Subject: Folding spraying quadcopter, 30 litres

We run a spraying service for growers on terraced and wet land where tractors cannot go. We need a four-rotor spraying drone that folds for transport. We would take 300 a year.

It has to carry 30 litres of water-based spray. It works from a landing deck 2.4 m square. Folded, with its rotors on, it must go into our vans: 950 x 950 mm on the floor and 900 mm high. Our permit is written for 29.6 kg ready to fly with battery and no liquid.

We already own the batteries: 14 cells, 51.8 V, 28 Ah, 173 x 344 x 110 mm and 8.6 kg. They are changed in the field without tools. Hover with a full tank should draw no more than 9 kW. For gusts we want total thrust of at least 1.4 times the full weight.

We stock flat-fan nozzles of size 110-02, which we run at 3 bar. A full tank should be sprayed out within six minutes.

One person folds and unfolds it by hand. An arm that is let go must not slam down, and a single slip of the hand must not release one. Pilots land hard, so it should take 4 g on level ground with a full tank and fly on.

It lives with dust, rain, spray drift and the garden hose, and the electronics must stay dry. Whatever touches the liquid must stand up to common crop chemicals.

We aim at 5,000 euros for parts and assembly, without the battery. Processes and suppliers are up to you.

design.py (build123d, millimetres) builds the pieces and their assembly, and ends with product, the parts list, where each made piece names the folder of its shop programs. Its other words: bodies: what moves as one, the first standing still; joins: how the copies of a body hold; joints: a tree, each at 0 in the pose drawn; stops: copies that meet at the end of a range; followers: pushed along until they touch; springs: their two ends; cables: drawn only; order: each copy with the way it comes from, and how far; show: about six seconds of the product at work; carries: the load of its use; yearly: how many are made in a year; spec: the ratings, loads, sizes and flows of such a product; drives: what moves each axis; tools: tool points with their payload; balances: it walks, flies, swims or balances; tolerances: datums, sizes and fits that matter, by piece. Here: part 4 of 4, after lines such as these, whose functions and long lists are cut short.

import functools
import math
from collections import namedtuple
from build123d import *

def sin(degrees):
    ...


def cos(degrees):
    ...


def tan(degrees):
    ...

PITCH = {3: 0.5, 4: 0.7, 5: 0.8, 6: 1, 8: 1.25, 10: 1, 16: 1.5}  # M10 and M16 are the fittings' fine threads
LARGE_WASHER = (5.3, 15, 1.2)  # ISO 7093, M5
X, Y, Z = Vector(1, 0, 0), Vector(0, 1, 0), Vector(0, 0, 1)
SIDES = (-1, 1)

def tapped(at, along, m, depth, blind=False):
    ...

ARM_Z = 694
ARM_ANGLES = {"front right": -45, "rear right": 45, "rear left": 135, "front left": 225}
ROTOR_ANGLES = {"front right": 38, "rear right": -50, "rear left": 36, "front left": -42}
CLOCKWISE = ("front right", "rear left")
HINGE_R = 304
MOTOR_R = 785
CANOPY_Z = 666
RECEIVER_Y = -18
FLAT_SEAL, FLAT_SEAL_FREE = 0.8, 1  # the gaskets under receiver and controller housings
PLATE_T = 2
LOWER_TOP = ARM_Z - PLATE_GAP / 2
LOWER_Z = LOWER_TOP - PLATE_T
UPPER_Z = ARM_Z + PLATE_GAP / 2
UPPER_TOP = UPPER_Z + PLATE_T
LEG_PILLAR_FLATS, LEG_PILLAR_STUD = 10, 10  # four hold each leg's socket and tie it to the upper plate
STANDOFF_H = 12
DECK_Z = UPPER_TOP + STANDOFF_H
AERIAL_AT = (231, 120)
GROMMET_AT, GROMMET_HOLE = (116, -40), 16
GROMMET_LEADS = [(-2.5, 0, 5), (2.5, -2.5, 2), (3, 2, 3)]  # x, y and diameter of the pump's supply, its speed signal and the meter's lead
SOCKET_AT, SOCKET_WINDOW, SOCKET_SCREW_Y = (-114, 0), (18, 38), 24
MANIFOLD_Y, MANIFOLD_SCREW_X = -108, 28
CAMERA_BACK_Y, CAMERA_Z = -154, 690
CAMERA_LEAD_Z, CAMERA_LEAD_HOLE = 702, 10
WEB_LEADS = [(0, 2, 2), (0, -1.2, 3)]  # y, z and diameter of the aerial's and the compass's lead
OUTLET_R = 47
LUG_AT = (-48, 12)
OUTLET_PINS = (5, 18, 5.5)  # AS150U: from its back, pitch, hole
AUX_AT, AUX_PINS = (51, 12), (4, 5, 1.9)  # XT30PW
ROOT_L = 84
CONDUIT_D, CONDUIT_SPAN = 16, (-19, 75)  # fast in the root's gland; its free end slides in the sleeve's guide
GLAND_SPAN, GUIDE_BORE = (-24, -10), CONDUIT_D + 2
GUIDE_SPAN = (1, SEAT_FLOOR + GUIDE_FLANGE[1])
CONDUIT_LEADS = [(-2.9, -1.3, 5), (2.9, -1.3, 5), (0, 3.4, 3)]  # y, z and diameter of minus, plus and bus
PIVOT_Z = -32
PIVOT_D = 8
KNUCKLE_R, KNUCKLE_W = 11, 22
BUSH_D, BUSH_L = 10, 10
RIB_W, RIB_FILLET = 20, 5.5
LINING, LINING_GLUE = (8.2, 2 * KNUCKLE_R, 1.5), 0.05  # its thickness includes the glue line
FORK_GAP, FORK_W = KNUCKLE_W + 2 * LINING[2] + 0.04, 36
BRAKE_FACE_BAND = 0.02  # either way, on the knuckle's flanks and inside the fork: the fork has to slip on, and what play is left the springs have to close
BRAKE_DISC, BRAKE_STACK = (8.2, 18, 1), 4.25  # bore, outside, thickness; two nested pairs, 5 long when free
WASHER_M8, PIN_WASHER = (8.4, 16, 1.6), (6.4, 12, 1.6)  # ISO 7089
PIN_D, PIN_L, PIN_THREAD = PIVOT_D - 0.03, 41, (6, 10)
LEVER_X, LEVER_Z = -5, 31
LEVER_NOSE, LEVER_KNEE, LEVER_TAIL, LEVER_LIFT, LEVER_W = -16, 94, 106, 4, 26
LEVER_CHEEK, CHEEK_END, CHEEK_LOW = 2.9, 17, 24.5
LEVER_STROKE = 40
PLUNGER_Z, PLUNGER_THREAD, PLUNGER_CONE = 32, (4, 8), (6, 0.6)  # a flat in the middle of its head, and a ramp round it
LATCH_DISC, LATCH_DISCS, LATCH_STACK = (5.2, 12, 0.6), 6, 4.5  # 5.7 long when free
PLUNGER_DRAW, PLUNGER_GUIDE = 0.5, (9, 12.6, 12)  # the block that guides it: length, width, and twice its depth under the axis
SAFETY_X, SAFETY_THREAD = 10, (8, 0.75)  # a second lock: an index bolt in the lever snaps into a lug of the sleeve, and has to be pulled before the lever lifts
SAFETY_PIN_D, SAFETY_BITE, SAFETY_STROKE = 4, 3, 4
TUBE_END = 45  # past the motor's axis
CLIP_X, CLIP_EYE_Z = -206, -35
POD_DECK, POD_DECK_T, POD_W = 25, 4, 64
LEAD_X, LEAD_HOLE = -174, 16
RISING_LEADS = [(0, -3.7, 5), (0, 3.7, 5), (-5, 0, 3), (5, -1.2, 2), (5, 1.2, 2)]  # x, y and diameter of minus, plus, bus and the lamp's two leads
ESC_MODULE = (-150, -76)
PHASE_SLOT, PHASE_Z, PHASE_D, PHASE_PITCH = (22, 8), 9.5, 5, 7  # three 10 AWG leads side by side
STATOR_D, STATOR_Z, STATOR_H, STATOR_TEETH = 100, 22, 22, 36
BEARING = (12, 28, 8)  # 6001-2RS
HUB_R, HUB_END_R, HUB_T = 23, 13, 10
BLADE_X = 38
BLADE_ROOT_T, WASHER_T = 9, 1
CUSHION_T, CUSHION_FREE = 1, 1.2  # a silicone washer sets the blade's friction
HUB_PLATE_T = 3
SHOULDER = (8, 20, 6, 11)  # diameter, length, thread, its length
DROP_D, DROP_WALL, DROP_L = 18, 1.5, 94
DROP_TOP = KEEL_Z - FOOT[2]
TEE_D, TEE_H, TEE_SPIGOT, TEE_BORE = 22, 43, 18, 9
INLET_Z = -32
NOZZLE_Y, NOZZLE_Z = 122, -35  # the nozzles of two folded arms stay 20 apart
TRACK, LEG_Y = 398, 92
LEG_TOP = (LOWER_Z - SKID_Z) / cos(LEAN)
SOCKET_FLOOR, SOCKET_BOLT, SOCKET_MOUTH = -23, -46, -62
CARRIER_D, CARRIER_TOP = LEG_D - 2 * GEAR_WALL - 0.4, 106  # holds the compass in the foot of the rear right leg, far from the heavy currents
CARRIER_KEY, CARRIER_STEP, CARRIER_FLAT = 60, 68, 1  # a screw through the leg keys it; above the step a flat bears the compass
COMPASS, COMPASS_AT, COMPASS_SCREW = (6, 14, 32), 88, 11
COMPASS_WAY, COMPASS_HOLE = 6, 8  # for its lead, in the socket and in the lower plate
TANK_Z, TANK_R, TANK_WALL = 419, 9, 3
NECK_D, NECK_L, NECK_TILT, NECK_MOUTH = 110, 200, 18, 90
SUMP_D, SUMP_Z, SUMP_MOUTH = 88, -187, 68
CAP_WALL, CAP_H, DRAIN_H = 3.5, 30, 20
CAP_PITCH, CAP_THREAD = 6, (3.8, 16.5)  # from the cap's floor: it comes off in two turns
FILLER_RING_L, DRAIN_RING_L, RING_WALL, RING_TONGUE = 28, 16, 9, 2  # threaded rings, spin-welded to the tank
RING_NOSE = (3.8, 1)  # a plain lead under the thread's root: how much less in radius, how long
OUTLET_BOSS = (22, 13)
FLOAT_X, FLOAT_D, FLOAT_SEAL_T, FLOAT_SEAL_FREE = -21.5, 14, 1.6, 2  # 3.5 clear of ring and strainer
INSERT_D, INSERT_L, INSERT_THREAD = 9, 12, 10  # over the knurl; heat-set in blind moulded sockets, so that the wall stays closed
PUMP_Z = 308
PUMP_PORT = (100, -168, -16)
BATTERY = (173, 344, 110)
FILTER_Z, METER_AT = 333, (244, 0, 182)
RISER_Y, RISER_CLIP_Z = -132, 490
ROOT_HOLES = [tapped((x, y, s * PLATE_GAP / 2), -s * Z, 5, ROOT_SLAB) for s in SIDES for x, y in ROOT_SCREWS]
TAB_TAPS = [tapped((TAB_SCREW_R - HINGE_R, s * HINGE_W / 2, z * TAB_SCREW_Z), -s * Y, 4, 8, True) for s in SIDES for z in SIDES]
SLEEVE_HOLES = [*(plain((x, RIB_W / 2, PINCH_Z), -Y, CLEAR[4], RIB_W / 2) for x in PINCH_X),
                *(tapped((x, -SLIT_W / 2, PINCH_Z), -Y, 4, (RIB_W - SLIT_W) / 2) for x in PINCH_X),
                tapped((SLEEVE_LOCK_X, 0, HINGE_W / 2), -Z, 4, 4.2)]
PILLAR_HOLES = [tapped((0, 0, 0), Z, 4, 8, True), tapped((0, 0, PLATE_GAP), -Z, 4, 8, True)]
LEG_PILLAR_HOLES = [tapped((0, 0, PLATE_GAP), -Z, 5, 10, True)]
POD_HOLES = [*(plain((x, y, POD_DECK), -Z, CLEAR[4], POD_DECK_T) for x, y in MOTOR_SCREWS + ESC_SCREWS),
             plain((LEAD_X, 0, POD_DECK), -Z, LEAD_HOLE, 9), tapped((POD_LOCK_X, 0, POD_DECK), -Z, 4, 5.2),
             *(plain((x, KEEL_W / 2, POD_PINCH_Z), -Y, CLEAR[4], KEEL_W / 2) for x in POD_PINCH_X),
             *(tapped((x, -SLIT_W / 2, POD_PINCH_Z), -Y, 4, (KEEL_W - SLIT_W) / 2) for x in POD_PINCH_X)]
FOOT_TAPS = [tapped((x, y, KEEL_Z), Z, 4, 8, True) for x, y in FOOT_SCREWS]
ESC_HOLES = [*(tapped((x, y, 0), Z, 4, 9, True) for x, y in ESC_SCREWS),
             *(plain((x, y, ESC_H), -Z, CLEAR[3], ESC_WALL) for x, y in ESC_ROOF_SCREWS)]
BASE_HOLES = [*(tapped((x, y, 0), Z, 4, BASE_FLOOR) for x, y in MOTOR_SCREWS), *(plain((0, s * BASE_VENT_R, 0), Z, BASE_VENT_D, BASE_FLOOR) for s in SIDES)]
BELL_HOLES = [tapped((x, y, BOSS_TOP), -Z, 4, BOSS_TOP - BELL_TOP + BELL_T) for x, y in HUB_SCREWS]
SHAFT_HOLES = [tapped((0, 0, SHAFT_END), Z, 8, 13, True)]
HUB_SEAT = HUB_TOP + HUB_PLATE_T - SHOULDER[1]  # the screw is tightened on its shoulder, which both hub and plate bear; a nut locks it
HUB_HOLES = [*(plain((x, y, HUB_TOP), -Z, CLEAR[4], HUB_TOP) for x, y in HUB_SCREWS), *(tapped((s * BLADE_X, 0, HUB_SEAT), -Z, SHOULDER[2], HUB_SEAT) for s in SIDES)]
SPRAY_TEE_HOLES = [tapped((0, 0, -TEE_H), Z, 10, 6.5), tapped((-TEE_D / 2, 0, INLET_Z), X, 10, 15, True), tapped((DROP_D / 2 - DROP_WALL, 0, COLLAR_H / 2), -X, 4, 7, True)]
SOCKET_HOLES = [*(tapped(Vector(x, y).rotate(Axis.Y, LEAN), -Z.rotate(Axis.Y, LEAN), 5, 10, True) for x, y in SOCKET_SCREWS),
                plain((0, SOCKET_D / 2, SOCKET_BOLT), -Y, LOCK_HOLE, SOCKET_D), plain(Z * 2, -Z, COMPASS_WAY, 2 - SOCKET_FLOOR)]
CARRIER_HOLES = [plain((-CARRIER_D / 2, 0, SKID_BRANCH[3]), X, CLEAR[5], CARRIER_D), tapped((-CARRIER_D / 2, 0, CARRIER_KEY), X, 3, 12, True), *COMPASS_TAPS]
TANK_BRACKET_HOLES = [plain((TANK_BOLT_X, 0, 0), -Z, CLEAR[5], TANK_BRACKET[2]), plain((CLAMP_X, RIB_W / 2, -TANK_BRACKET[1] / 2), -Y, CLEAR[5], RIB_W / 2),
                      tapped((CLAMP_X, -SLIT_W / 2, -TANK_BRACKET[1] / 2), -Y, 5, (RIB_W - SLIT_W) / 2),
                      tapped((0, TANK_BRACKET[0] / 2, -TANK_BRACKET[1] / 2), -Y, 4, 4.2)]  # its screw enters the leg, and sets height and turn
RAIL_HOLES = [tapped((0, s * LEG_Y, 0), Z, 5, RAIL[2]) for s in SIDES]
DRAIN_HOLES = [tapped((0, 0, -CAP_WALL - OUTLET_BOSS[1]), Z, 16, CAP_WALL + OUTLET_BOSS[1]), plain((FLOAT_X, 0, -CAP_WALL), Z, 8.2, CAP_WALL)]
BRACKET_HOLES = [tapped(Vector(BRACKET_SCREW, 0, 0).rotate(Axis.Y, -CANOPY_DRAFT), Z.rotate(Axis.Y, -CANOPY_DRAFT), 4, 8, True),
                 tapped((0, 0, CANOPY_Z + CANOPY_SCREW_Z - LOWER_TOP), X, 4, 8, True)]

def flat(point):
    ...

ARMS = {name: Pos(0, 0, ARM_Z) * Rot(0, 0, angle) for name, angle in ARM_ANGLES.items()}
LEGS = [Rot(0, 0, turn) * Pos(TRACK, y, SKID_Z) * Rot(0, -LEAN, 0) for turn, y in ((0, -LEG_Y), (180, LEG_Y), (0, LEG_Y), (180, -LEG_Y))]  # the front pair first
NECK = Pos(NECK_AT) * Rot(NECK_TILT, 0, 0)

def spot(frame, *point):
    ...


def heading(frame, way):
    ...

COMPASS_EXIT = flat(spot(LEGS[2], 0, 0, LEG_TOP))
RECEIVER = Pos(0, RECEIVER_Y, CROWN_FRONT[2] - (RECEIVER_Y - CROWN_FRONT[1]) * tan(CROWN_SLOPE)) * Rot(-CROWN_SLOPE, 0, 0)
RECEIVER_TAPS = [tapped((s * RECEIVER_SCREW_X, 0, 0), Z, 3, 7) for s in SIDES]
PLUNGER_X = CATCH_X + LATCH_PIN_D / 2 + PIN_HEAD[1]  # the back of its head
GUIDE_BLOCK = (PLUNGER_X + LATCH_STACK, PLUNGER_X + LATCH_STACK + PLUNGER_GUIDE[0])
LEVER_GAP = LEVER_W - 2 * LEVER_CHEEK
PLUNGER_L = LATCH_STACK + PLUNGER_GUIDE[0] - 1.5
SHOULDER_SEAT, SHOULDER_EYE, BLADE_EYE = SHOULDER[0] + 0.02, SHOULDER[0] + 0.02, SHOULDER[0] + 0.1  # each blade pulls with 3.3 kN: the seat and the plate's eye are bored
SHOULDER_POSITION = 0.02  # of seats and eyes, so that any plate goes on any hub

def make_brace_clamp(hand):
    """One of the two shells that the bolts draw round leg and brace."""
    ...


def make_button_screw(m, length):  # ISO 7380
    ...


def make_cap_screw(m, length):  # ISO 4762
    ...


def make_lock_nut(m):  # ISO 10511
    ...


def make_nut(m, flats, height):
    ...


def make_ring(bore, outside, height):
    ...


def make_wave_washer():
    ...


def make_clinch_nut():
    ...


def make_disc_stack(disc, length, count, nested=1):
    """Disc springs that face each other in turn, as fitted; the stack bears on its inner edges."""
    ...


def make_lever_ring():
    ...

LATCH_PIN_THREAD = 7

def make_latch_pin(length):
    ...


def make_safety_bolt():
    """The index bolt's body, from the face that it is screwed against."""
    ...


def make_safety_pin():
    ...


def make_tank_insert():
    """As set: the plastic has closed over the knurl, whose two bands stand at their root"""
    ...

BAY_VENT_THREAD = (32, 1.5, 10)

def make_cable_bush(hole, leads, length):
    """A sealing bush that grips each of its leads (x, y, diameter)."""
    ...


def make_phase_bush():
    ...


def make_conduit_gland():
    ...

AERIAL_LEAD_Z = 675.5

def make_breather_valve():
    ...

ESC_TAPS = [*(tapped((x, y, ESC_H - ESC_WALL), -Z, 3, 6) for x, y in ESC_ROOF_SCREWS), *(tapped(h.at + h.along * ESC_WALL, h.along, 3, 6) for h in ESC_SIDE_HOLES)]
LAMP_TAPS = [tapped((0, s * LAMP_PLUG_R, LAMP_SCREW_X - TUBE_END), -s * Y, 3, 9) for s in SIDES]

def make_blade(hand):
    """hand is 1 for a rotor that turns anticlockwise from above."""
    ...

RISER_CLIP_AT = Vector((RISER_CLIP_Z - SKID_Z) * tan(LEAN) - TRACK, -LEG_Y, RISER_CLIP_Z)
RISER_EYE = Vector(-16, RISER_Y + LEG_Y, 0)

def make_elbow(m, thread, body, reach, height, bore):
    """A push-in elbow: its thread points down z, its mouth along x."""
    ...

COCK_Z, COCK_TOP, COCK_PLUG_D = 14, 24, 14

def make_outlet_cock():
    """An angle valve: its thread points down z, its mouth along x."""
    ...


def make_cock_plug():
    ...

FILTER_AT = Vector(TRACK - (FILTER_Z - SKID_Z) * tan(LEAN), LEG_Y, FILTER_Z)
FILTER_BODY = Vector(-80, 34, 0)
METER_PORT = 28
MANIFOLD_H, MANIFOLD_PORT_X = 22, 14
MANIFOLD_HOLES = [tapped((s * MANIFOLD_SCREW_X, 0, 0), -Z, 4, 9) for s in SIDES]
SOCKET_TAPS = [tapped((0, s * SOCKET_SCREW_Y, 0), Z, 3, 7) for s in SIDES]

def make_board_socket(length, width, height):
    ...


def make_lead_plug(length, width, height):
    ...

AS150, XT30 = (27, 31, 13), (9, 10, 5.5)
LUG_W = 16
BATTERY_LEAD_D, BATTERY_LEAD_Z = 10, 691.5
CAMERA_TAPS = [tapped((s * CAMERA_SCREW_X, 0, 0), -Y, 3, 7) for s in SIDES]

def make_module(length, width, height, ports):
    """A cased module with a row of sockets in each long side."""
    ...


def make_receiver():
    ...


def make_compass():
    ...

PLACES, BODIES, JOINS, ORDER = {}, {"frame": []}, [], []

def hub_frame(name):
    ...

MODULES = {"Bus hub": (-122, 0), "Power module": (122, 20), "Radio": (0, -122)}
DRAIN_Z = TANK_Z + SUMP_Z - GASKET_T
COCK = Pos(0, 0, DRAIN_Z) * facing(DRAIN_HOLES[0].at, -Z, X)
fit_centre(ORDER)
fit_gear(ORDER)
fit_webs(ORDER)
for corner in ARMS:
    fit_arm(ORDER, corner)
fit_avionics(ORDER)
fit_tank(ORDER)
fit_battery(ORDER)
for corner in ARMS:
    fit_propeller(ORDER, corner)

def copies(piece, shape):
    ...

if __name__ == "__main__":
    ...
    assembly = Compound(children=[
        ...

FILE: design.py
        *copies("Conduit gland", make_conduit_gland()),  # Conduit gland
        *copies("Breather valve", make_breather_valve()),  # Breather valve
        *copies("Tank insert", make_tank_insert()),  # Tank insert
        *copies("Lead bush", make_cable_bush(LEAD_HOLE, RISING_LEADS, 8)),  # Lead bush
        *copies("Compass bush", make_cable_bush(COMPASS_HOLE, [(0, 0, 3)], PLATE_T)),  # Compass bush
        *copies("Phase bush", make_phase_bush()),  # Phase bush
        *copies("Left brace clamp", make_brace_clamp(1)),  # Left brace clamp
        *copies("Right brace clamp", make_brace_clamp(-1)),  # Right brace clamp
        *copies("Bearing inner ring", make_ring(BEARING[0], 17.1, BEARING[2])),  # Bearing inner ring
        *copies("Bearing outer ring", make_ring(17.6, *BEARING[1:])),  # Bearing outer ring
        *copies("Wave washer", make_wave_washer()),  # Wave washer
        *copies("Clockwise blade", make_blade(-1)),  # Clockwise blade
        *copies("Anticlockwise blade", make_blade(1)),  # Anticlockwise blade
        *copies("Blade washer", make_ring(8.2, 22, WASHER_T)),  # Blade washer
        *copies("Blade cushion", make_ring(8.2, 22, CUSHION_FREE)),  # Blade cushion
        *copies("Hinge bush", make_ring(PIVOT_D, BUSH_D, BUSH_L)),  # Hinge bush
        *copies("Hinge lining", make_ring(*LINING)),  # Hinge lining
        *copies("Brake spring", make_disc_stack(BRAKE_DISC, BRAKE_STACK, 2, nested=2)),  # Brake spring
        *copies("Latch spring", make_disc_stack(LATCH_DISC, LATCH_STACK, LATCH_DISCS)),  # Latch spring
        *copies("Lever ring", make_lever_ring()),  # Lever ring
        *copies("Safety bolt", make_safety_bolt()),  # Safety bolt
        *copies("Safety pin", make_safety_pin()),  # Safety pin
        *copies("Inlet elbow", make_elbow(10, 7, 13, 16, 11, 6)),  # Inlet elbow
        *copies("Outlet cock", make_outlet_cock()),  # Outlet cock
        *copies("Cock plug", make_cock_plug()),  # Cock plug
        *copies("Motor socket", make_board_socket(*AS150)),  # Motor socket
        *copies("Motor plug", make_lead_plug(*AS150)),  # Motor plug
        *copies("Small socket", make_board_socket(*XT30)),  # Small socket
        *copies("Small plug", make_lead_plug(*XT30)),  # Small plug
        *copies("Flight controller", make_module(52, 72, 17, 5)),  # Flight controller
        *copies("Bus hub", make_module(50, 70, 15, 5)),  # Bus hub
        *copies("Power module", make_module(36, 52, 14, 2)),  # Power module
        *copies("Satellite receiver", make_receiver()),  # Satellite receiver
        *copies("Compass", make_compass()),  # Compass
        *copies("Standoff", make_nut(3, 5.5, STANDOFF_H)),  # Standoff
        *copies("Catch pin", make_latch_pin(RIB_W)),  # Catch pin
        *copies("Lever pin", make_latch_pin(LEVER_W)),  # Lever pin
        *copies("Clinch nut", make_clinch_nut()),  # Clinch nut
        *copies("Lock nut M4", make_lock_nut(4)),  # Lock nut M4
        *copies("Lock nut M6", make_lock_nut(6)),  # Lock nut M6
        *copies("Nut M6", make_nut(6, 10, 3)),  # Nut M6
        *copies("Nut M8", make_nut(8, 13, 6.8)),  # Nut M8
        *copies("Pin washer", make_ring(*PIN_WASHER)),  # Pin washer
        *copies("Large washer", make_ring(*LARGE_WASHER)),  # Large washer
        *copies("Float seal", make_ring(8, 16, FLOAT_SEAL_FREE)),  # Float seal
        *copies("Washer M8", make_ring(*WASHER_M8)),  # Washer M8
        *copies("Bolt M4x10", make_cap_screw(4, 10)),  # Bolt M4x10
        *copies("Bolt M4x12", make_cap_screw(4, 12)),  # Bolt M4x12
        *copies("Bolt M4x20", make_cap_screw(4, 20)),  # Bolt M4x20
        *copies("Bolt M4x25", make_cap_screw(4, 25)),  # Bolt M4x25
        *copies("Bolt M4x30", make_cap_screw(4, 30)),  # Bolt M4x30
        *copies("Bolt M4x35", make_cap_screw(4, 35)),  # Bolt M4x35
        *copies("Bolt M4x40", make_cap_screw(4, 40)),  # Bolt M4x40
        *copies("Bolt M5x20", make_cap_screw(5, 20)),  # Bolt M5x20
        *copies("Compass screw", make_button_screw(3, 12)),  # Compass screw
        *copies("Screw M3x12", make_button_screw(3, 12)),  # Screw M3x12
        *copies("Screw M3x6", make_button_screw(3, 6)),  # Screw M3x6
        *copies("Screw M3x8", make_button_screw(3, 8)),  # Screw M3x8
        *copies("Screw M4x10", make_button_screw(4, 10)),  # Screw M4x10
        *copies("Screw M4x8", make_button_screw(4, 8)),  # Screw M4x8
        *copies("Screw M5x10", make_button_screw(5, 10)),  # Screw M5x10
        *copies("Screw M5x12", make_button_screw(5, 12)),  # Screw M5x12
        *copies("Screw M5x16", make_button_screw(5, 16)),  # Screw M5x16
        *copies("Screw M8x12", make_button_screw(8, 12)),  # Screw M8x12
    ])


def threads(holes):
    return [{"male": False, "d": h.d, "pitch": PITCH[h.d], "from": tuple(h.at), "to": tuple(h.at + h.along * h.depth)} for h in holes if h.tap]


def thread(male, d, z0, z1, pitch=None):
    return {"male": male, "d": d, "pitch": pitch or PITCH[d], "from": (0, 0, z0), "to": (0, 0, z1)}


def made(name, material, finish, holes=(), **more):
    return {name: {"folder": name.lower().replace(" ", "_"), "material": material, "finish": finish, **({"threads": threads(holes)} if holes else {}), **more}}


def unit(name, sold_as, material, finish, grams, **more):
    return {name: {"bought": sold_as, "material": material, "finish": finish, "grams": grams, **more}}


AL7075, AL6061, AL5052 = "aluminium 7075-T6", "aluminium 6061-T6", "aluminium 5052-H32"
BLACK, PLASTIC, GREEN, PALE, MILKY = "#1d1d1f anodised", "#1b1b1d plastic", "#a9e04a plastic", "#dfe2dc plastic", "#dedde0 plastic"
NOZZLE = "flat-fan spray nozzle 110-02 with elbow body, 14 mm compression inlet, drip check and bayonet cap"
MOTOR = "frameless outrunner motor, stator 100 x 22, 40 magnets, 90 KV, 52 V, 2900 W, 5200 W for 10 s"
PUMP = "diaphragm pump 8 L/min, 6 bar, with brushless motor 52 V 120 W and driver"
NOSE_CAMERA = "FPV camera 1080p 12 V with two 3 W lamps"
LATCH_PIN = "precision shoulder screw 5 x {}, M4, hardened stainless steel 416"
INDEX_BOLT = "mini index bolt M8x0.75 for thin walls, 4 mm pin, 4 mm stroke, spring return 5 to 12 N"
COCK_NAME = "quarter-turn angle cock M16x1.5 with O-ring and swivelling 12 mm push-in outlet, 10 bar"
PIECES = {
    **made("Lower plate", AL7075, BLACK), **made("Upper plate", AL7075, BLACK), **made("Avionics deck", AL7075, BLACK), **made("Plate pillar", AL6061, BLACK, PILLAR_HOLES),
    **made("Side web", AL5052, BLACK), **made("End web", AL5052, BLACK),
    **made("Leg pillar", AL7075, BLACK, threads=[thread(True, 5, -1.2, -LEG_PILLAR_STUD), *threads(LEG_PILLAR_HOLES)]),
    **made("Canopy", "ABS", "#f2cd45 paint"), **made("Canopy seal", "foam", "black rubber"),  # all foam is closed-cell EPDM
    **made("Receiver gasket", "rubber EPDM", "black rubber"), **made("Housing gasket", "rubber EPDM", "black rubber"),
    **made("Fold pad", "rubber EPDM", "black rubber"), **made("Conduit guide", "acetal (POM)", PLASTIC),
    **made("Canopy bracket", AL6061, BLACK, BRACKET_HOLES), **made("Compass carrier", "acetal (POM)", PLASTIC, CARRIER_HOLES),
    **made("Distribution board", "FR4", "green plastic"),
    **made("Hinge root", AL7075, BLACK, ROOT_HOLES + TAB_TAPS), **made("Hinge sleeve", AL7075, BLACK, SLEEVE_HOLES),
    **made("Latch lever", AL7075, BLACK, threads=[{"male": False, "d": SAFETY_THREAD[0], "pitch": SAFETY_THREAD[1], "from": (SAFETY_X, LEVER_W / 2, LEVER_Z), "to": (SAFETY_X, LEVER_GAP / 2, LEVER_Z)}]),
    **made("Hinge pin", "stainless steel 420", "stainless steel", threads=[thread(True, PIN_THREAD[0], -PIN_L - 1.5, -PIN_L - PIN_THREAD[1])]),
    **made("Latch plunger", "stainless steel 420", "stainless steel", threads=[thread(True, PLUNGER_THREAD[0], -PLUNGER_L - 1.1, -PLUNGER_L - PLUNGER_THREAD[1])]),
    **made("Pod body", "aluminium 6063-T6", BLACK, POD_HOLES + FOOT_TAPS), **made("Controller housing", AL6061, BLACK, ESC_HOLES),
    **made("Motor base", AL6061, BLACK, BASE_HOLES), **made("Motor bell", AL6061, BLACK, BELL_HOLES), **made("Motor shaft", "stainless steel 420", "stainless steel", SHAFT_HOLES),
    **made("Bearing spacer", "stainless steel 303", "stainless steel"), **made("Propeller hub", AL7075, BLACK, HUB_HOLES), **made("Hub plate", AL7075, BLACK),
    **made("Drop foot", AL6061, BLACK), **made("Drop tube", AL6061, BLACK), **made("Drop collar", AL6061, "aluminium"),
    **made("Spray tee", "stainless steel 316", "#1d1d1f paint", SPRAY_TEE_HOLES), **made("Spray bar", "stainless steel 316", "#1d1d1f paint"),
    **made("Leg socket", AL6061, BLACK, SOCKET_HOLES), **made("Leg", AL6061, BLACK), **made("Brace", AL6061, BLACK), **made("Skid", AL7075, BLACK),
    **made("Skid tee", "PA6-GF30", PLASTIC), **made("Left brace clamp", "PA6-GF30", PLASTIC), **made("Right brace clamp", "PA6-GF30", PLASTIC),
    **made("Skid buffer", "rubber EPDM", "black rubber"),
    **made("Tank", "HDPE", MILKY), **made("Filler ring", "HDPE", MILKY, threads=[thread(True, NECK_D, -RING_NOSE[1], -FILLER_RING_L, CAP_PITCH)]),
    **made("Drain ring", "HDPE", MILKY, threads=[thread(True, SUMP_D, -RING_NOSE[1], -DRAIN_RING_L, CAP_PITCH)]),
    **made("Filler gasket", "foam", "black rubber"), **made("Drain gasket", "foam", "black rubber"),
    **made("Tank bracket", AL6061, BLACK, TANK_BRACKET_HOLES), **made("Tank rail", AL6061, BLACK, RAIL_HOLES), **made("Battery tray", AL5052, "aluminium"),
    **made("Battery pad", "rubber EPDM", "black rubber"),
    **unit("Arm tube", "roll-wrapped carbon fibre tube 40 x 32, 130 GPa lengthwise, ground, cut to length and drilled", "carbon fibre", PLASTIC, 358),
    **unit("Filler cap", "ribbed tank cap, thread 110 x 6, with a seat for a breather", "PP", GREEN, 68, threads=[thread(False, NECK_D, -CAP_THREAD[1], -CAP_THREAD[0], CAP_PITCH)]),
    **unit("Drain cap", "ribbed outlet cap, thread 88 x 6, with M16x1.5 outlet and 8 mm sensor port", "PP", GREEN, 44,
           threads=[thread(False, SUMP_D, CAP_THREAD[1], CAP_THREAD[0], CAP_PITCH), *threads(DRAIN_HOLES)]),
    **unit("Stator", MOTOR, "electrical steel and copper", "copper", 590),
    **unit("Magnet ring", MOTOR, "steel and neodymium", "steel", 195),
    "Bearing inner ring": {"bought": "BEARING 6001"}, "Bearing outer ring": {"bought": "BEARING 6001"},
    **unit("Wave washer", "bearing preload wave washer 21 x 27 x 0.3, 60 N", "stainless spring steel 301", "stainless steel", 0.5, flexible=True),
    **unit("Speed controller", "potted brushless speed controller 14S 52 V 120 A, 150 A peak, CAN, with bullet terminals", "FR4 and epoxy", "dark green plastic", 110, threads=threads(ESC_TAPS)),
    **unit("Arm lamp", "LED navigation lamp 5 V 1 W for a 40 mm tube", "PC", "#dfe8e2 plastic", 22, threads=threads(LAMP_TAPS)),
    **unit("Clockwise blade", "folding propeller blade 41 x 13.5 inch, CW", "carbon-filled nylon", "#4f4d50 plastic", 125),
    **unit("Anticlockwise blade", "folding propeller blade 41 x 13.5 inch, CCW", "carbon-filled nylon", "#4f4d50 plastic", 125),
    **unit("Blade washer", "ptfe washer 8.2 x 22 x 1", "ptfe", "white plastic", 0.7), **unit("Blade cushion", "silicone washer 8.2 x 22 x 1.2", "silicone", "black rubber", 0.5),
    **unit("Shoulder screw", "shoulder screw 8 x 20, M6, ISO 7379, 12.9, zinc flake to ISO 10683", "alloy steel 12.9", "zinc flake steel", 15, threads=[thread(True, 6, 0, -SHOULDER[3])]),
    **unit("Hinge bush", "wrapped composite bush 8 x 10 x 10", "mild steel strip with sintered bronze and PTFE lining", "tin-plated steel", 2.1),
    **unit("Hinge lining", f"friction washer 8.2 x 22, ground to {LINING[2] - LINING_GLUE:g} h9, coefficient 0.35", "phenolic friction lining", "#4a3c32 plastic", 0.9),
    **unit("Brake spring", "stack of four disc springs 18 x 8.2 x 1, two nested pairs, 5 free, 2,750 N at 4.25", "stainless spring steel 301", "stainless steel", 6.3),
    **unit("Latch spring", "stack of six disc springs 12 x 5.2 x 0.6 in series, 5.7 free, 400 N at 4.5", "stainless spring steel 301", "stainless steel", 2.6),
    **unit("Safety bolt", INDEX_BOLT, "stainless steel 303", "stainless steel", 4, threads=[thread(True, SAFETY_THREAD[0], 0, 0.1 - LEVER_CHEEK, SAFETY_THREAD[1])]),
    **unit("Safety pin", INDEX_BOLT, "hardened stainless steel", "stainless steel", 5),
    "Lever ring": {"bought": "ORING 5x1.5"}, "Clinch nut": {"bought": "CLINCH M4", "material": "stainless steel A2", "finish": "stainless steel"},
    **unit("Bay vent", "ePTFE membrane vent M32x1.5 with O-ring, 16 L/min at 12 mbar, IP67", "PA6", PLASTIC, 12, threads=[thread(True, BAY_VENT_THREAD[0], 0, -BAY_VENT_THREAD[2], BAY_VENT_THREAD[1])]),
    **unit("Vent nut", "gland lock nut M32x1.5", "PA6", PLASTIC, 3, threads=[thread(False, BAY_VENT_THREAD[0], 0, 6, BAY_VENT_THREAD[1])]),
    **unit("Hose clip", "nylon hose clip for a 40 mm tube", "PA6", PLASTIC, 3, flexible=True), **unit("Riser clip", "nylon hose clip for a 24 mm tube", "PA6", PLASTIC, 3, flexible=True),
    **unit("Nozzle body", NOZZLE, "PA6", PLASTIC, 12), **unit("Nozzle cap", NOZZLE, "acetal (POM)", "#2a46b8 plastic", 8),
    **unit("Bleed valve", "air bleed valve M10x1 with O-ring, 10 bar", "acetal (POM)", PLASTIC, 11, threads=[thread(True, 10, 0, -5)]),
    **unit("Inlet elbow", "push-in elbow M10x1 with sealant-coated thread, 8 mm tube, swivelling, 10 bar", "acetal (POM)", PLASTIC, 8, threads=[thread(True, 10, 0, -7)]),
    **unit("Outlet cock", COCK_NAME, "PP", PALE, 12, threads=[thread(True, 16, 0, -7)]), **unit("Cock plug", COCK_NAME, "acetal (POM)", PALE, 5),
    **unit("Strainer", "suction strainer M16x1.5, 50 mesh", "PP", PALE, 6, threads=[thread(True, 16, 0, -7.5)]),
    **unit("Float switch", "reed float switch M8 with a 14 mm float and a sealed plug, 5 V", "PP", PALE, 9, threads=[thread(True, 8, -1, -13)]),
    **unit("Float seal", "sealing washer 8 x 16 x 2", "rubber EPDM", "black rubber", 0.4), **unit("Breather valve", "snap-in two-way breather, duckbill and umbrella, 10 mbar, for a 6 mm hole", "silicone", GREEN, 0.4, flexible=True),
    **unit("Pump", PUMP, "PA6-GF30", PLASTIC, 290, threads=threads([tapped((s * 52, *PUMP_PORT[1:]), -s * X, 16, 10) for s in SIDES])),
    **unit("Pump rotor", PUMP, "steel", "steel", 90),
    **unit("Inlet union", "push-in union M16x1.5 with O-ring, 12 mm tube, 10 bar", "PP", PALE, 14, threads=[thread(True, 16, 0, -8)]),
    **unit("Outlet branch", "push-in Y branch M16x1.5 with O-ring, two 10 mm tubes, 10 bar", "PP", PALE, 15, threads=[thread(True, 16, 0, -8)]),
    **unit("Line filter", "line filter 12 mm, 80 mesh, with tube clip", "PP", PLASTIC, 60),
    **unit("Flow meter", "flow meter 0.5 to 10 L/min, 5 V, with level switch input and tube clip", "PA6", "#8b8c8a plastic", 45),
    **unit("Manifold", "push-in manifold, two 10 mm inlets, four 8 mm outlets, 10 bar", "acetal (POM)", PLASTIC, 45, threads=threads(MANIFOLD_HOLES)),
    **unit("Battery", "hard-cased lithium polymer battery pack 14S 51.8 V 28 Ah 25C with BMS protection, 250 A slow fuse and thermistor", "lithium polymer in an ABS case", "#3c3c3f plastic", 8600),
    **unit("Battery strap", "battery strap 25 mm with buckle", "webbing", PLASTIC, 22, flexible=True),
    **unit("Battery socket", "sealed anti-spark panel socket 300 A, 500 A peak, 100 V", "PA6", PLASTIC, 40, threads=threads(SOCKET_TAPS)),
    **unit("Battery plug", "latching anti-spark plug 300 A, 500 A peak, 100 V", "PA6", PLASTIC, 35),
    **unit("Motor socket", "AS150U board connector 70 A, 140 A peak", "PA6", PLASTIC, 16), **unit("Motor plug", "AS150U plug 70 A, 140 A peak", "PA6", PLASTIC, 14),
    **unit("Small socket", "XT30PW board connector 15 A", "PA6", "yellow plastic", 2), **unit("Small plug", "XT30 plug 15 A", "PA6", "yellow plastic", 1),
    **unit("Board lug", "board screw terminal M8, 16 solder pins, 250 A, 500 A for 10 s", "brass", "brass", 34),
    **unit("Lug boot", "insulating boot for an M8 terminal", "silicone", "black rubber", 2.5),
    **unit("Board fuse", "solder-mounted board fuse 125 A, 75 V, opens within 0.2 s at 1,000 A, breaks 6 kA", "copper in a ceramic case", "white plastic", 7),
    **unit("Camera", NOSE_CAMERA, "ABS", PLASTIC, 75, threads=threads(CAMERA_TAPS)), **unit("Camera lamp", NOSE_CAMERA, "PC", "white plastic", 2),
    **unit("Flight controller", "spraying flight controller 5 V 3 W with gyroscopes, accelerometers, barometer, pump output and 5 V ports for flow, level and compass", "aluminium", "#45474c paint", 85),
    **unit("Bus hub", "CAN hub 12 V, 12 ports", "ABS", PLASTIC, 50), **unit("Power module", "power module 14S to 12 V 5 A and 5 V 3 A", "aluminium", BLACK, 45),
    **unit("Radio", "2.4 GHz control and video radio 12 V 8 W with fan", "aluminium", BLACK, 75),
    **unit("Satellite receiver", "GNSS receiver 5 V with status lamp", "ABS", "#b9bcc2 plastic", 40, threads=threads(RECEIVER_TAPS)),
    **unit("Compass", "potted three-axis compass module 5 V, 32 x 14 x 6, with two fixing holes", "ABS and epoxy", PLASTIC, 5),
    **unit("Aerial", "2.4 GHz whip aerial with M6 bulkhead stud", "TPE", PLASTIC, 9, threads=[thread(True, 6, 0, 7)]),
    **unit("Grommet", "sealing grommet for a 16 mm hole, three leads, 2 mm panel", "rubber EPDM", "black rubber", 1.8, flexible=True),
    **unit("Web grommet", "grommet for an 8 mm hole, two leads, 1.5 mm panel", "rubber EPDM", "black rubber", 0.5, flexible=True),
    **unit("Well trim", "rubber edge trim for a 2 mm panel", "rubber EPDM", "black rubber", 3, flexible=True),
    **unit("Arm seal", "adhesive foam tape 6 x 1.5", "foam", "black rubber", 0.2), **unit("Camera seal", "adhesive foam tape 6 x 1.5, long", "foam", "black rubber", 0.3),
    **unit("Aerial seal", "adhesive foam strip 10 x 9.5, pierced", "foam", "black rubber", 0.2),
    **unit("Conduit gland", "sealing plug for a 28 mm bore, 16 mm conduit and three leads", "rubber EPDM", "black rubber", 8),
    **unit("Lead bush", "sealing bush for a 16 mm hole, five leads", "rubber EPDM", "black rubber", 1.6),
    **unit("Compass bush", "sealing bush for an 8 mm hole, one 3 mm lead", "rubber EPDM", "black rubber", 0.2),
    **unit("Phase bush", "sealing bush for a 22 x 8 slot, three 5 mm leads", "silicone", "black rubber", 0.8),
    **unit("Standoff", "brass spacer pillar M3, 12 long, tapped through, 5.5 hexagon", "brass", "brass", 2.1, threads=[thread(False, 3, 0, 6), thread(False, 3, 12, 6)]),
    **unit("Tank insert", "blind heat-set insert M5, 9 x 12, knurled, for an 8.6 hole, stainless", "stainless steel", "stainless steel", 4, threads=[thread(False, 5, 0, -INSERT_THREAD)]),
    **unit("Catch pin", LATCH_PIN.format(RIB_W), "hardened stainless steel", "stainless steel", 5.3, threads=[thread(True, 4, 0, -LATCH_PIN_THREAD)]),
    **unit("Lever pin", LATCH_PIN.format(LEVER_W), "hardened stainless steel", "stainless steel", 6.2, threads=[thread(True, 4, 0, -LATCH_PIN_THREAD)]),
    **unit("Large washer", "large washer M5, 5.3 x 15 x 1.2, ISO 7093", "stainless steel A2", "stainless steel", 1.5),
    "Compass screw": {"bought": "ISO7380 M3x12", "material": "brass", "finish": "brass"},
    **{f"Screw M{size}": {"bought": f"ISO7380 M{size}", "finish": "stainless steel"} for size in ("3x6", "3x8", "3x12", "4x8", "4x10", "5x10", "5x12", "5x16", "8x12")},
    **{f"Bolt M{size}": {"bought": f"ISO4762 M{size}", "material": "stainless steel A2", "finish": "blackened steel"} for size in ("4x10", "4x12", "4x20", "4x25", "4x30", "4x35", "4x40", "5x20")},
    **{f"Lock nut M{size}": {"bought": f"ISO10511 M{size}", "material": "stainless steel A2", "finish": "blackened steel"} for size in (4, 6)},
    "Nut M6": {"bought": "ISO4035 M6", "finish": "stainless steel"}, "Nut M8": {"bought": "ISO4032 M8", "finish": "stainless steel"},
    "Washer M8": {"bought": "ISO7089 M8", "finish": "stainless steel"}, "Pin washer": {"bought": "ISO7089 M6", "finish": "stainless steel"},
}

# Joints. Thrust closes each hinge onto its faces; the latch holds the arm up on the ground. To fold an arm, pull the safety pin's knob and lift the lever.
# At 90 KV a motor gives 0.106 N m per ampere. Loaded hover takes 150 N, 7 N m and 2,600 rpm of each rotor: 66 A in the phases and 42 A from the pack.
# Full thrust is 255 N at 12 N m and 3,400 rpm: 113 A in the phases and 107 A from the pack, which then still gives 46.8 V where the motor needs 41.8.
FOLD, BLADE_FOLD = 90, 90
PLUNGER_SOLID = round(LATCH_STACK - LATCH_DISCS * LATCH_DISC[2], 1)
JOINTS, STOPS, FOLLOWERS, SPRINGS, DRIVES, STOWED = [], [], [], [], [], {}

for n, (corner, frame) in enumerate(ARMS.items(), 1):
    hinge_frame, crosswise = frame * Pos(HINGE_R, 0, 0), tuple(heading(frame, Y))
    stow = {f"{corner} rotor": (ARM_ANGLES[corner] + 90 - ROTOR_ANGLES[corner] + 180) % 360 - 180, f"{corner} blade A": BLADE_FOLD, f"{corner} blade B": -BLADE_FOLD}
    STOWED.update(stow)
    JOINTS += [{"name": f"{corner} fold", "type": "hinge", "on": "frame", "moves": f"{corner} arm", "at": tuple(spot(hinge_frame, 0, 0, PIVOT_Z)), "axis": crosswise,
                "range": [0, FOLD], "after": {**stow, f"{corner} safety": SAFETY_STROKE, f"{corner} latch": LEVER_STROKE}, "holds_by": [f"Hinge lining-{2 * n}", f"Hinge sleeve-{n}"]},
               {"name": f"{corner} latch", "type": "hinge", "on": "frame", "moves": f"{corner} lever", "at": tuple(spot(hinge_frame, LEVER_X, 0, LEVER_Z)), "axis": tuple(heading(frame, -Y)),
                "range": [0, LEVER_STROKE], "after": {f"{corner} safety": SAFETY_STROKE}, "holds_by": [f"Lever ring-{n}", f"Latch lever-{n}"]},
               {"name": f"{corner} plunger", "type": "slide", "on": f"{corner} lever", "moves": f"{corner} plunger", "at": tuple(spot(hinge_frame, PLUNGER_X, 0, PLUNGER_Z)),
                "axis": tuple(heading(frame, X)), "range": [-PLUNGER_DRAW, PLUNGER_SOLID]},
               {"name": f"{corner} safety", "type": "slide", "on": f"{corner} lever", "moves": f"{corner} safety pin", "at": tuple(spot(hinge_frame, SAFETY_X, LEVER_W / 2, LEVER_Z)),
                "axis": crosswise, "range": [0, SAFETY_STROKE]},
               {"name": f"{corner} rotor", "type": "hinge", "on": f"{corner} arm", "moves": f"{corner} rotor", "at": tuple(hub_frame(corner).position), "axis": (0, 0, 1)}]
    STOPS += [{"joint": f"{corner} fold", "at": end, "between": [f"Hinge sleeve-{n}", f"{other}-{n}"]} for end, other in ((0, "Hinge root"), (FOLD, "Fold pad"))]
    STOPS += [{"joint": f"{corner} latch", "at": end, "between": [f"Latch lever-{n}", f"{other}-{n}"]} for end, other in ((0, "Hinge sleeve"), (LEVER_STROKE, "Hinge root"))]
    STOPS += [{"joint": f"{corner} safety", "at": end, "between": [f"Safety pin-{n}", f"Safety bolt-{n}"]} for end in (0, SAFETY_STROKE)]
    STOPS.append({"joint": f"{corner} plunger", "at": -PLUNGER_DRAW, "between": [BODIES[f"{corner} plunger"][1], f"Latch lever-{n}"]})
    FOLLOWERS.append({"joint": f"{corner} plunger", "between": [f"Latch plunger-{n}", f"Catch pin-{n}"], "toward": -1})
    SPRINGS.append({"copy": f"Latch spring-{n}", "from": [f"{corner} lever", tuple(spot(hinge_frame, GUIDE_BLOCK[0], 0, PLUNGER_Z))],
                    "to": [f"{corner} plunger", tuple(spot(hinge_frame, PLUNGER_X, 0, PLUNGER_Z))]})
    DRIVES.append({"joint": f"{corner} rotor", "by": [f"Stator-{n}", f"Magnet ring-{n}"], "rated": 8, "peak": 12, "speed": 21000})
    for k, side in enumerate("AB"):
        blade_body = f"{corner} blade {side}"
        JOINTS.append({"name": blade_body, "type": "hinge", "on": f"{corner} rotor", "moves": blade_body, "at": tuple(spot(hub_frame(corner), (1 - 2 * k) * BLADE_X, 0, HUB_T)),
                       "axis": (0, 0, 1), "range": [-BLADE_FOLD, BLADE_FOLD], "holds_by": [f"Blade washer-{4 * n - 1 + k}", BODIES[blade_body][0]]})
        STOPS += [{"joint": blade_body, "at": s * BLADE_FOLD, "between": [BODIES[blade_body][0], f"Propeller hub-{n}"]} for s in SIDES]
JOINTS.append({"name": "pump", "type": "hinge", "on": "frame", "moves": "pump rotor", "at": (0, -150, PUMP_Z), "axis": (0, 1, 0)})
JOINTS.append({"name": "cock", "type": "hinge", "on": "frame", "moves": "cock plug", "at": tuple(COCK.position), "axis": (0, 0, 1), "range": [0, 90], "holds_by": ["Cock plug-1", "Outlet cock-1"]})
DRIVES.append({"joint": "pump", "by": ["Pump-1", "Pump rotor-1"], "rated": 0.3, "peak": 0.6, "speed": 21000})


def lead(d, finish, points, radius=None):
    """A cable or hose through corners (body, point), each rounded to radius, or as far as there is room."""
    marks = [Vector(p) for _, p in points]
    ways = [(b - a).normalized() for a, b in zip(marks, marks[1:])]
    spans = [(b - a).length for a, b in zip(marks, marks[1:])]
    turns = [0, *(tan(u.get_angle(v) / 2) for u, v in zip(ways, ways[1:])), 0]
    through = [(points[0][0], marks[0], ways[0])]
    for k in range(1, len(marks) - 1):
        back = turns[k] * min(radius or 200, spans[k - 1] / (turns[k - 1] + turns[k] + 1e-6), spans[k] / (turns[k] + turns[k + 1] + 1e-6))
        through += [(points[k][0], marks[k] - ways[k - 1] * back, ways[k - 1]), (points[k][0], marks[k] + ways[k] * back, ways[k])]
    through.append((points[-1][0], marks[-1], ways[-1]))
    kept = [mark for mark, following in zip(through, through[1:]) if (mark[1] - following[1]).length > 1] + through[-1:]
    return {"d": d, "finish": finish, "through": [[body, tuple(p), tuple(way)] for body, p, way in [through[0], *(m for m in kept if (m[1] - marks[0]).length > 1)]]}


def on(body, *points, frame=Location()):
    return [(body, spot(frame, *p)) for p in points]


def fixed(*points):
    return on("frame", *points)


# Supply rails and leads
#   51.8 V from the battery, 175 A in hover and 430 A for 10 s, which its 250 A slow fuse lets by: 4 AWG with a slack loop, through the latched anti-spark plug to the board's booted lugs.
#   Pulling the plug cuts all drives.
#   51.8 V to each rotor, 42 A in hover and 107 A for 10 s: 125 A board fuse, AS150U outlet, two 10 AWG leads laid together through hinge and tube, 120 A speed controller, three 10 AWG phase leads.
#   51.8 V, 3 A to the pump's own driver: XT30 outlet with a 5 A fuse, lead with an in-line plug, where the flight controller's speed signal joins it.
#   51.8 V, 2 A to the power module: XT30 outlet with a 5 A fuse. It gives 5 V 3 A to the flight controller and 12 V 5 A to hub and radio; the radio's lead feeds the camera.
#   Hub: a bus lead to each speed controller, which feeds its lamp with 5 V.
#   Flight controller: leads to hub and radio; 5 V and signal to satellite receiver, compass and flow meter, into which the float switch plugs.
#   The radio has a coaxial lead to each aerial; the handset disarms the motors.
#   Each arm's leads cross the hinge in a nylon conduit. Folding draws it 47 mm out of the sleeve, and as much out of the leads' coil in the tube; unfolding pushes both back.
#   The receiver's lead has a loop that lets the canopy lift off.
RED, JACKET, WHITE, HOSE = "red plastic", "black rubber", "white plastic", "#d9dcd6 plastic"
WELL_Z, OVER_Z, HUB_X = UPPER_Z - 9, UPPER_TOP + 7, MODULES["Bus hub"][0] + 25
DRAIN_HOSE_Z = DRAIN_Z - CAP_WALL - OUTLET_BOSS[1] - COCK_Z
POWER_X, POWER_Y, RADIO_Y = MODULES["Power module"][0], MODULES["Power module"][1], MODULES["Radio"][1]
PORT_X, PORT_Z = 26, DECK_Z + PLATE_T + 8
COIL_R, COIL_STEP, COIL_QUARTERS = 11.5, 15, 12


def from_controller(y):
    """From a port in the flight controller's right side, round the deck and down the well."""
    return fixed((PORT_X, y, PORT_Z), (72, y, PORT_Z), (72, y, OVER_Z - 4), (29, y, OVER_Z - 4), (29, y, WELL_Z - 5))


def through_grommet(k, top):
    x, y, _ = GROMMET_LEADS[k]
    return fixed(*((GROMMET_AT[0] + x, GROMMET_AT[1] + y, z) for z in (top, LOWER_TOP + 3, LOWER_Z - 3, 625)))


def along_arm(k, frame, body, top):
    """Through the conduit, in a coil along the tube, and up into the speed controller."""
    (y, z, _), (x, across_bush, _) = CONDUIT_LEADS[k], RISING_LEADS[k]
    start, rise = HINGE_R + CONDUIT_SPAN[1], MOTOR_R + LEAD_X + x
    coil = [(start + 24 + n * COIL_STEP, y + COIL_R * cos(90 * n + 180), z + COIL_R * sin(90 * n + 180)) for n in range(COIL_QUARTERS)]
    return (on("frame", (HINGE_R - ROOT_L - 60, y, z), (HINGE_R + GLAND_SPAN[1], y, z), frame=frame)
            + on(body, (HINGE_R + GUIDE_SPAN[1], y, z), (start + 4, y, z), *coil, (rise, across_bush, z - 9), (rise, across_bush, top), (MOTOR_R + ESC_MODULE[0], across_bush, top), frame=frame))


CABLES = []
for side, colour in zip(SIDES, (JACKET, RED)):
    level = 575 + side * 6
    CABLES += [lead(BATTERY_LEAD_D, colour, fixed((-BATTERY[0] / 2, 130, level), (-160, 130, level), (SOCKET_AT[0], side * 9, level), (SOCKET_AT[0], side * 9, LOWER_TOP - 40)), 36),
               lead(BATTERY_LEAD_D, colour, fixed(*((x, side * LUG_AT[1], BATTERY_LEAD_Z) for x in (SOCKET_AT[0] + SOCKET_WINDOW[0] / 2, LUG_AT[0] - LUG_W / 2)))),
               lead(2, JACKET, fixed(*((side * x, AERIAL_AT[1], AERIAL_LEAD_Z) for x in (AERIAL_AT[0] - 3, 186)), *((side * x, LEG_Y, ARM_Z + WEB_LEADS[0][1]) for x in (184, 125)), (side * 112, 18, WELL_Z + 4),
                                     (side * 24, -4, WELL_Z + 4), (side * 20, -38, OVER_Z), (side * 24, RADIO_Y + 25, OVER_Z)), 20),
               lead(10, HOSE, fixed((-PUMP_PORT[0], PUMP_PORT[1] + side * 6.5, PUMP_Z + PUMP_PORT[2]), (-185, PUMP_PORT[1] + side * 6.5, PUMP_Z + PUMP_PORT[2]),
                                    (-250, RISER_Y + side * 6, 350), *(RISER_CLIP_AT + RISER_EYE + (x, side * 6, z) for x, z in ((-3, -30), (3, 30))),
                                    (-215, RISER_Y + side * 6, 645), (-110, MANIFOLD_Y + side * 6.5, LOWER_Z - 14), (-36, MANIFOLD_Y + side * 6.5, LOWER_Z - 14)))]
for (corner, frame), hub_y in zip(ARMS.items(), (-12, 12, 22, -22)):
    arm_body, rise, module = f"{corner} arm", MOTOR_R + LEAD_X, MOTOR_R + ESC_MODULE[0]
    sx, sy = (round(v / abs(v)) for v in flat(heading(frame, X)))
    CABLES.append(lead(CONDUIT_D, JACKET, on("frame", *((HINGE_R + x, 0, 0) for x in (CONDUIT_SPAN[0], GLAND_SPAN[1])), frame=frame)
                       + on(arm_body, *((HINGE_R + x, 0, 0) for x in (GUIDE_SPAN[1], CONDUIT_SPAN[1])), frame=frame)))
    for k, (side, colour) in enumerate(zip(SIDES, (JACKET, RED))):
        CABLES.append(lead(5, colour, on("frame", *((OUTLET_R + 1.7 * AS150[0] + x, side * OUTLET_PINS[1] / 2, -2.5) for x in (0, 20)), frame=frame) + along_arm(k, frame, arm_body, 43), 17))
    CABLES.append(lead(3, WHITE, fixed((HUB_X, hub_y, OVER_Z), (sx * 12 - 4, hub_y, OVER_Z), (sx * 12 - 4, hub_y + sy * 12, WELL_Z - 2))
                       + on("frame", (110, 0, 11), frame=frame) + along_arm(2, frame, arm_body, 47), 17))
    for (x, y, d), colour in zip(RISING_LEADS[3:], (JACKET, RED)):
        CABLES.append(lead(d, colour, on(arm_body, (module, y, 39), (rise + x, y, 39), (rise + x, y, -8), (MOTOR_R + TUBE_END - 10, y, -8), frame=frame), 8))
    for y in (-PHASE_PITCH, 0, PHASE_PITCH):
        CABLES.append(lead(PHASE_D, JACKET, on(arm_body, (ESC_MODULE[1], y, PHASE_Z), (-26, y, PHASE_Z), (-26, y, STATOR_Z + 6), frame=frame * Pos(MOTOR_R, 0, POD_DECK)), 15.5))
    port, inlet = Vector(sx * MANIFOLD_PORT_X, MANIFOLD_Y + sy * 22, LOWER_Z - 14), Vector(MOTOR_R - TEE_D / 2 - 11, 0, DROP_TOP - DROP_L + INLET_Z + 16)
    bend = fixed(port, port + Y * (sy * 32), (sx * 130, -165, 642)) if sy < 0 else fixed(port, port + Y * 120, (sx * 120, 135, 648))
    valve, beside = [(MOTOR_R - 72, 0, -56), (MOTOR_R - 46, 0, -72)], sx * sy * (FORK_W / 2 + 4)
    CABLES += [lead(8, HOSE, bend + on("frame", (HINGE_R - 40, beside, -52), frame=frame)
                    + on(arm_body, (HINGE_R + 110, beside, -52), (MOTOR_R + CLIP_X - 60, 0, CLIP_EYE_Z), (MOTOR_R + CLIP_X + 10, 0, CLIP_EYE_Z), (MOTOR_R + CLIP_X + 34, 0, -46),
                         (MOTOR_R - 88, 0, -46), valve[0], frame=frame)),
               lead(13, PLASTIC, on(arm_body, *valve, frame=frame)),  # straight coupling
               lead(8, HOSE, on(arm_body, valve[1], (inlet.X, 0, -86), inlet, frame=frame))]
PUMP_PLUG, FLOAT_PLUG = [(192, -186, 484), (160, -240, 442)], [(35, -22, 204), (60, -22, 204)]
CABLES += [
    lead(5, JACKET, fixed((AUX_AT[0] + 1.7 * XT30[0], -AUX_AT[1], 688), (90, -AUX_AT[1], 688)) + through_grommet(0, 692) + fixed((188, -130, 585), (212, -152, 510), PUMP_PLUG[0])),
    lead(2, WHITE, from_controller(-25) + fixed((100, -25, WELL_Z - 5)) + through_grommet(1, WELL_Z - 5) + fixed((191, -127, 585), (215, -150, 510), PUMP_PLUG[0]), 9),
    lead(11, PLASTIC, fixed(*PUMP_PLUG)),  # in-line plug
    lead(5, JACKET, fixed(PUMP_PLUG[1], (135, -282, 428), (30, -322, 428), (-45, -292, 395), (-75, -205, 340), (-34, -190, 312))),
    lead(3, JACKET, from_controller(-14) + fixed((100, -14, WELL_Z - 5)) + through_grommet(2, WELL_Z - 5)
         + fixed((196, -124, 575), (232, -126, 480), (238, -126, 385), (170, -100, 300), (METER_AT[0] - 8, METER_AT[1] - 12, 245), (METER_AT[0] - 8, METER_AT[1] - 12, METER_AT[2] + 15)), 9.5),
    lead(3, JACKET, from_controller(22) + fixed((108, 22, WELL_Z - 5), *((x, LEG_Y, ARM_Z + WEB_LEADS[1][1]) for x in (118, COMPASS_EXIT[0])), (*COMPASS_EXIT, LOWER_Z - 2))
         + on("frame", (0, 0, LEG_TOP + SOCKET_FLOOR - 4), (-7, 0, LEG_TOP + SOCKET_BOLT), (-7, 0, CARRIER_TOP + 50),
              *((CARRIER_FLAT - COMPASS[0] / 2, 0, COMPASS_AT + COMPASS[2] / 2 + up) for up in (15, 0)), frame=LEGS[2]), 9.5),
    lead(3, JACKET, fixed((FLOAT_X, 0, DRAIN_Z - 12), (FLOAT_X, 0, 204), (FLOAT_X, -22, 204), FLOAT_PLUG[0]), 10),
    lead(8, PLASTIC, fixed(*FLOAT_PLUG)),  # in-line plug, opened before the cap comes off
    lead(3, JACKET, fixed(FLOAT_PLUG[1], (120, -22, 204), (METER_AT[0] - 8, METER_AT[1] + 8, 232), (METER_AT[0] - 8, METER_AT[1] + 8, METER_AT[2] + 15)), 20),
    lead(3, RED, fixed((AUX_AT[0] + 1.7 * XT30[0], AUX_AT[1], 688), (85, AUX_AT[1], 688), (85, 34, WELL_Z - 1), (26, 32, WELL_Z - 1), (26, 32, OVER_Z), (POWER_X - 18, 32, OVER_Z)), 9.5),
    lead(3, WHITE, fixed((POWER_X - 18, 10, OVER_Z), (84, 10, OVER_Z), (64, 10, 740), (26, 10, 740))),
    lead(3, RED, fixed((POWER_X + 18, POWER_Y + 10, OVER_Z), (160, POWER_Y + 10, OVER_Z), (160, 80, OVER_Z), (-165, 80, OVER_Z), (-165, 24, OVER_Z), (HUB_X - 50, 24, OVER_Z)), 15),
    lead(3, RED, fixed((POWER_X + 18, POWER_Y - 10, OVER_Z), (160, POWER_Y - 10, OVER_Z), (160, RADIO_Y, OVER_Z), (38, RADIO_Y, OVER_Z)), 15),
    lead(4, WHITE, fixed((HUB_X, 0, OVER_Z), (-82, 0, OVER_Z), (-62, 0, 740), (-26, 0, 740))),
    lead(4, JACKET, fixed((0, RADIO_Y + 25, OVER_Z + 2), (0, -87, OVER_Z + 2), (0, -70, 740), (0, -36, 740))),
    lead(3, JACKET, fixed((0, CAMERA_BACK_Y, CAMERA_LEAD_Z), (0, -32, CAMERA_LEAD_Z), (12, -32, OVER_Z), (12, RADIO_Y + 25, OVER_Z)), 10.5),
    lead(3, JACKET, fixed(spot(RECEIVER, 0, 0, FLAT_SEAL) + Z * CANOPY_Z, (0, RECEIVER_Y, 762), (50, RECEIVER_Y, 760), (50, 50, 756), (-50, 50, 755), (-50, 24, 742), (-26, 24, 740)), 14),
    lead(12, HOSE, fixed((28, 0, DRAIN_HOSE_Z), (110, 0, DRAIN_HOSE_Z), (175, 60, 238), FILTER_AT + FILTER_BODY + (-20, 0, -85), FILTER_AT + FILTER_BODY + (-20, 0, -30))),
    lead(12, HOSE, fixed(FILTER_AT + FILTER_BODY + (11, 0, -30), FILTER_AT + FILTER_BODY + (11, 0, -75), (METER_AT[0] - 12, 72, 225), Vector(METER_AT) + Y * 58, Vector(METER_AT) + Y * METER_PORT), 40),
    lead(12, HOSE, fixed(Vector(METER_AT) - Y * METER_PORT, Vector(METER_AT) - Y * 56, (222, -84, 245), (175, PUMP_PORT[1], PUMP_Z + PUMP_PORT[2]), (PUMP_PORT[0], PUMP_PORT[1], PUMP_Z + PUMP_PORT[2]))),
]

DROP = ARMS["front right"] * Pos(MOTOR_R, 0, DROP_TOP - DROP_L)
BRAKE_FACE_Z = PIVOT_Z - (BUSH_D / 2 + KNUCKLE_R) / 2
TOLERANCES = {
    **{piece: {"features": [{"at": (s * BLADE_X, 0, z), "d": d, "size": "H7", "position": SHOULDER_POSITION} for s in SIDES]}
       for piece, d, z in (("Propeller hub", SHOULDER_SEAT, (HUB_SEAT + HUB_T) / 2), ("Hub plate", SHOULDER_EYE, HUB_PLATE_T / 2))},
    **{piece: {"features": [{"at": (0, s * width / 2, BRAKE_FACE_Z), "place": BRAKE_FACE_BAND} for s in SIDES]}
       for piece, width in (("Hinge root", KNUCKLE_W), ("Hinge sleeve", FORK_GAP))},
}
FLYING = {f"{corner} rotor": -1440 if corner in CLOCKWISE else 1440 for corner in ARMS}
product = {
    "name": "Agricultural spraying quadcopter, 30 L",
    "yearly": 300,
    "pieces": PIECES,
    "bodies": BODIES,
    "joins": JOINS,
    "tolerances": TOLERANCES,
    "joints": JOINTS,
    "stops": STOPS,
    "followers": FOLLOWERS,
    "springs": SPRINGS,
    "drives": DRIVES,
    "tools": [{"on": "Tank-1", "at": (0, 0, TANK_Z), "payload_kg": 30}],
    "balances": True,
    "cables": CABLES,
    "order": ORDER,
    "carries": [{"on": ["Tank-1"], "newtons": 295}],
    "spec": {"size": [None, None, 800], "grams": 29600, "volts": 51.8, "watts": 9000,
             "loads": [{"on": "Propeller hub-1", "newtons": 255, "way": (0, 0, 1)}],  # full thrust
             "flows": [{"of": "water", "in": tuple(spot(NECK, 0, 0, -10) + Z * TANK_Z), "out": (24, 0, DRAIN_HOSE_Z), "open": {"cock": 0}, "shut": {"cock": 90}},
                       {"of": "water", "bar": 6, "in": tuple(spot(DROP, -TEE_D / 2 - 11, 0, INLET_Z + 12)), "out": tuple(spot(DROP, 0, NOZZLE_Y, NOZZLE_Z - 17))}]},
    "show": [{"move": {**FLYING, "pump": 2880}, "seconds": 3, "steady": True},
             {"move": {joint: angle + FLYING.get(joint, 0) for joint, angle in STOWED.items() if joint in FLYING}, "seconds": 0.5},
             {"move": {**{joint: angle for joint, angle in STOWED.items() if joint not in FLYING}, **{f"{corner} safety": SAFETY_STROKE for corner in ARMS}}, "seconds": 0.8},
             {"move": {f"{corner} latch": LEVER_STROKE for corner in ARMS}, "seconds": 0.6},
             {"move": {f"{corner} fold": FOLD for corner in ARMS}, "seconds": 1.5}],
}
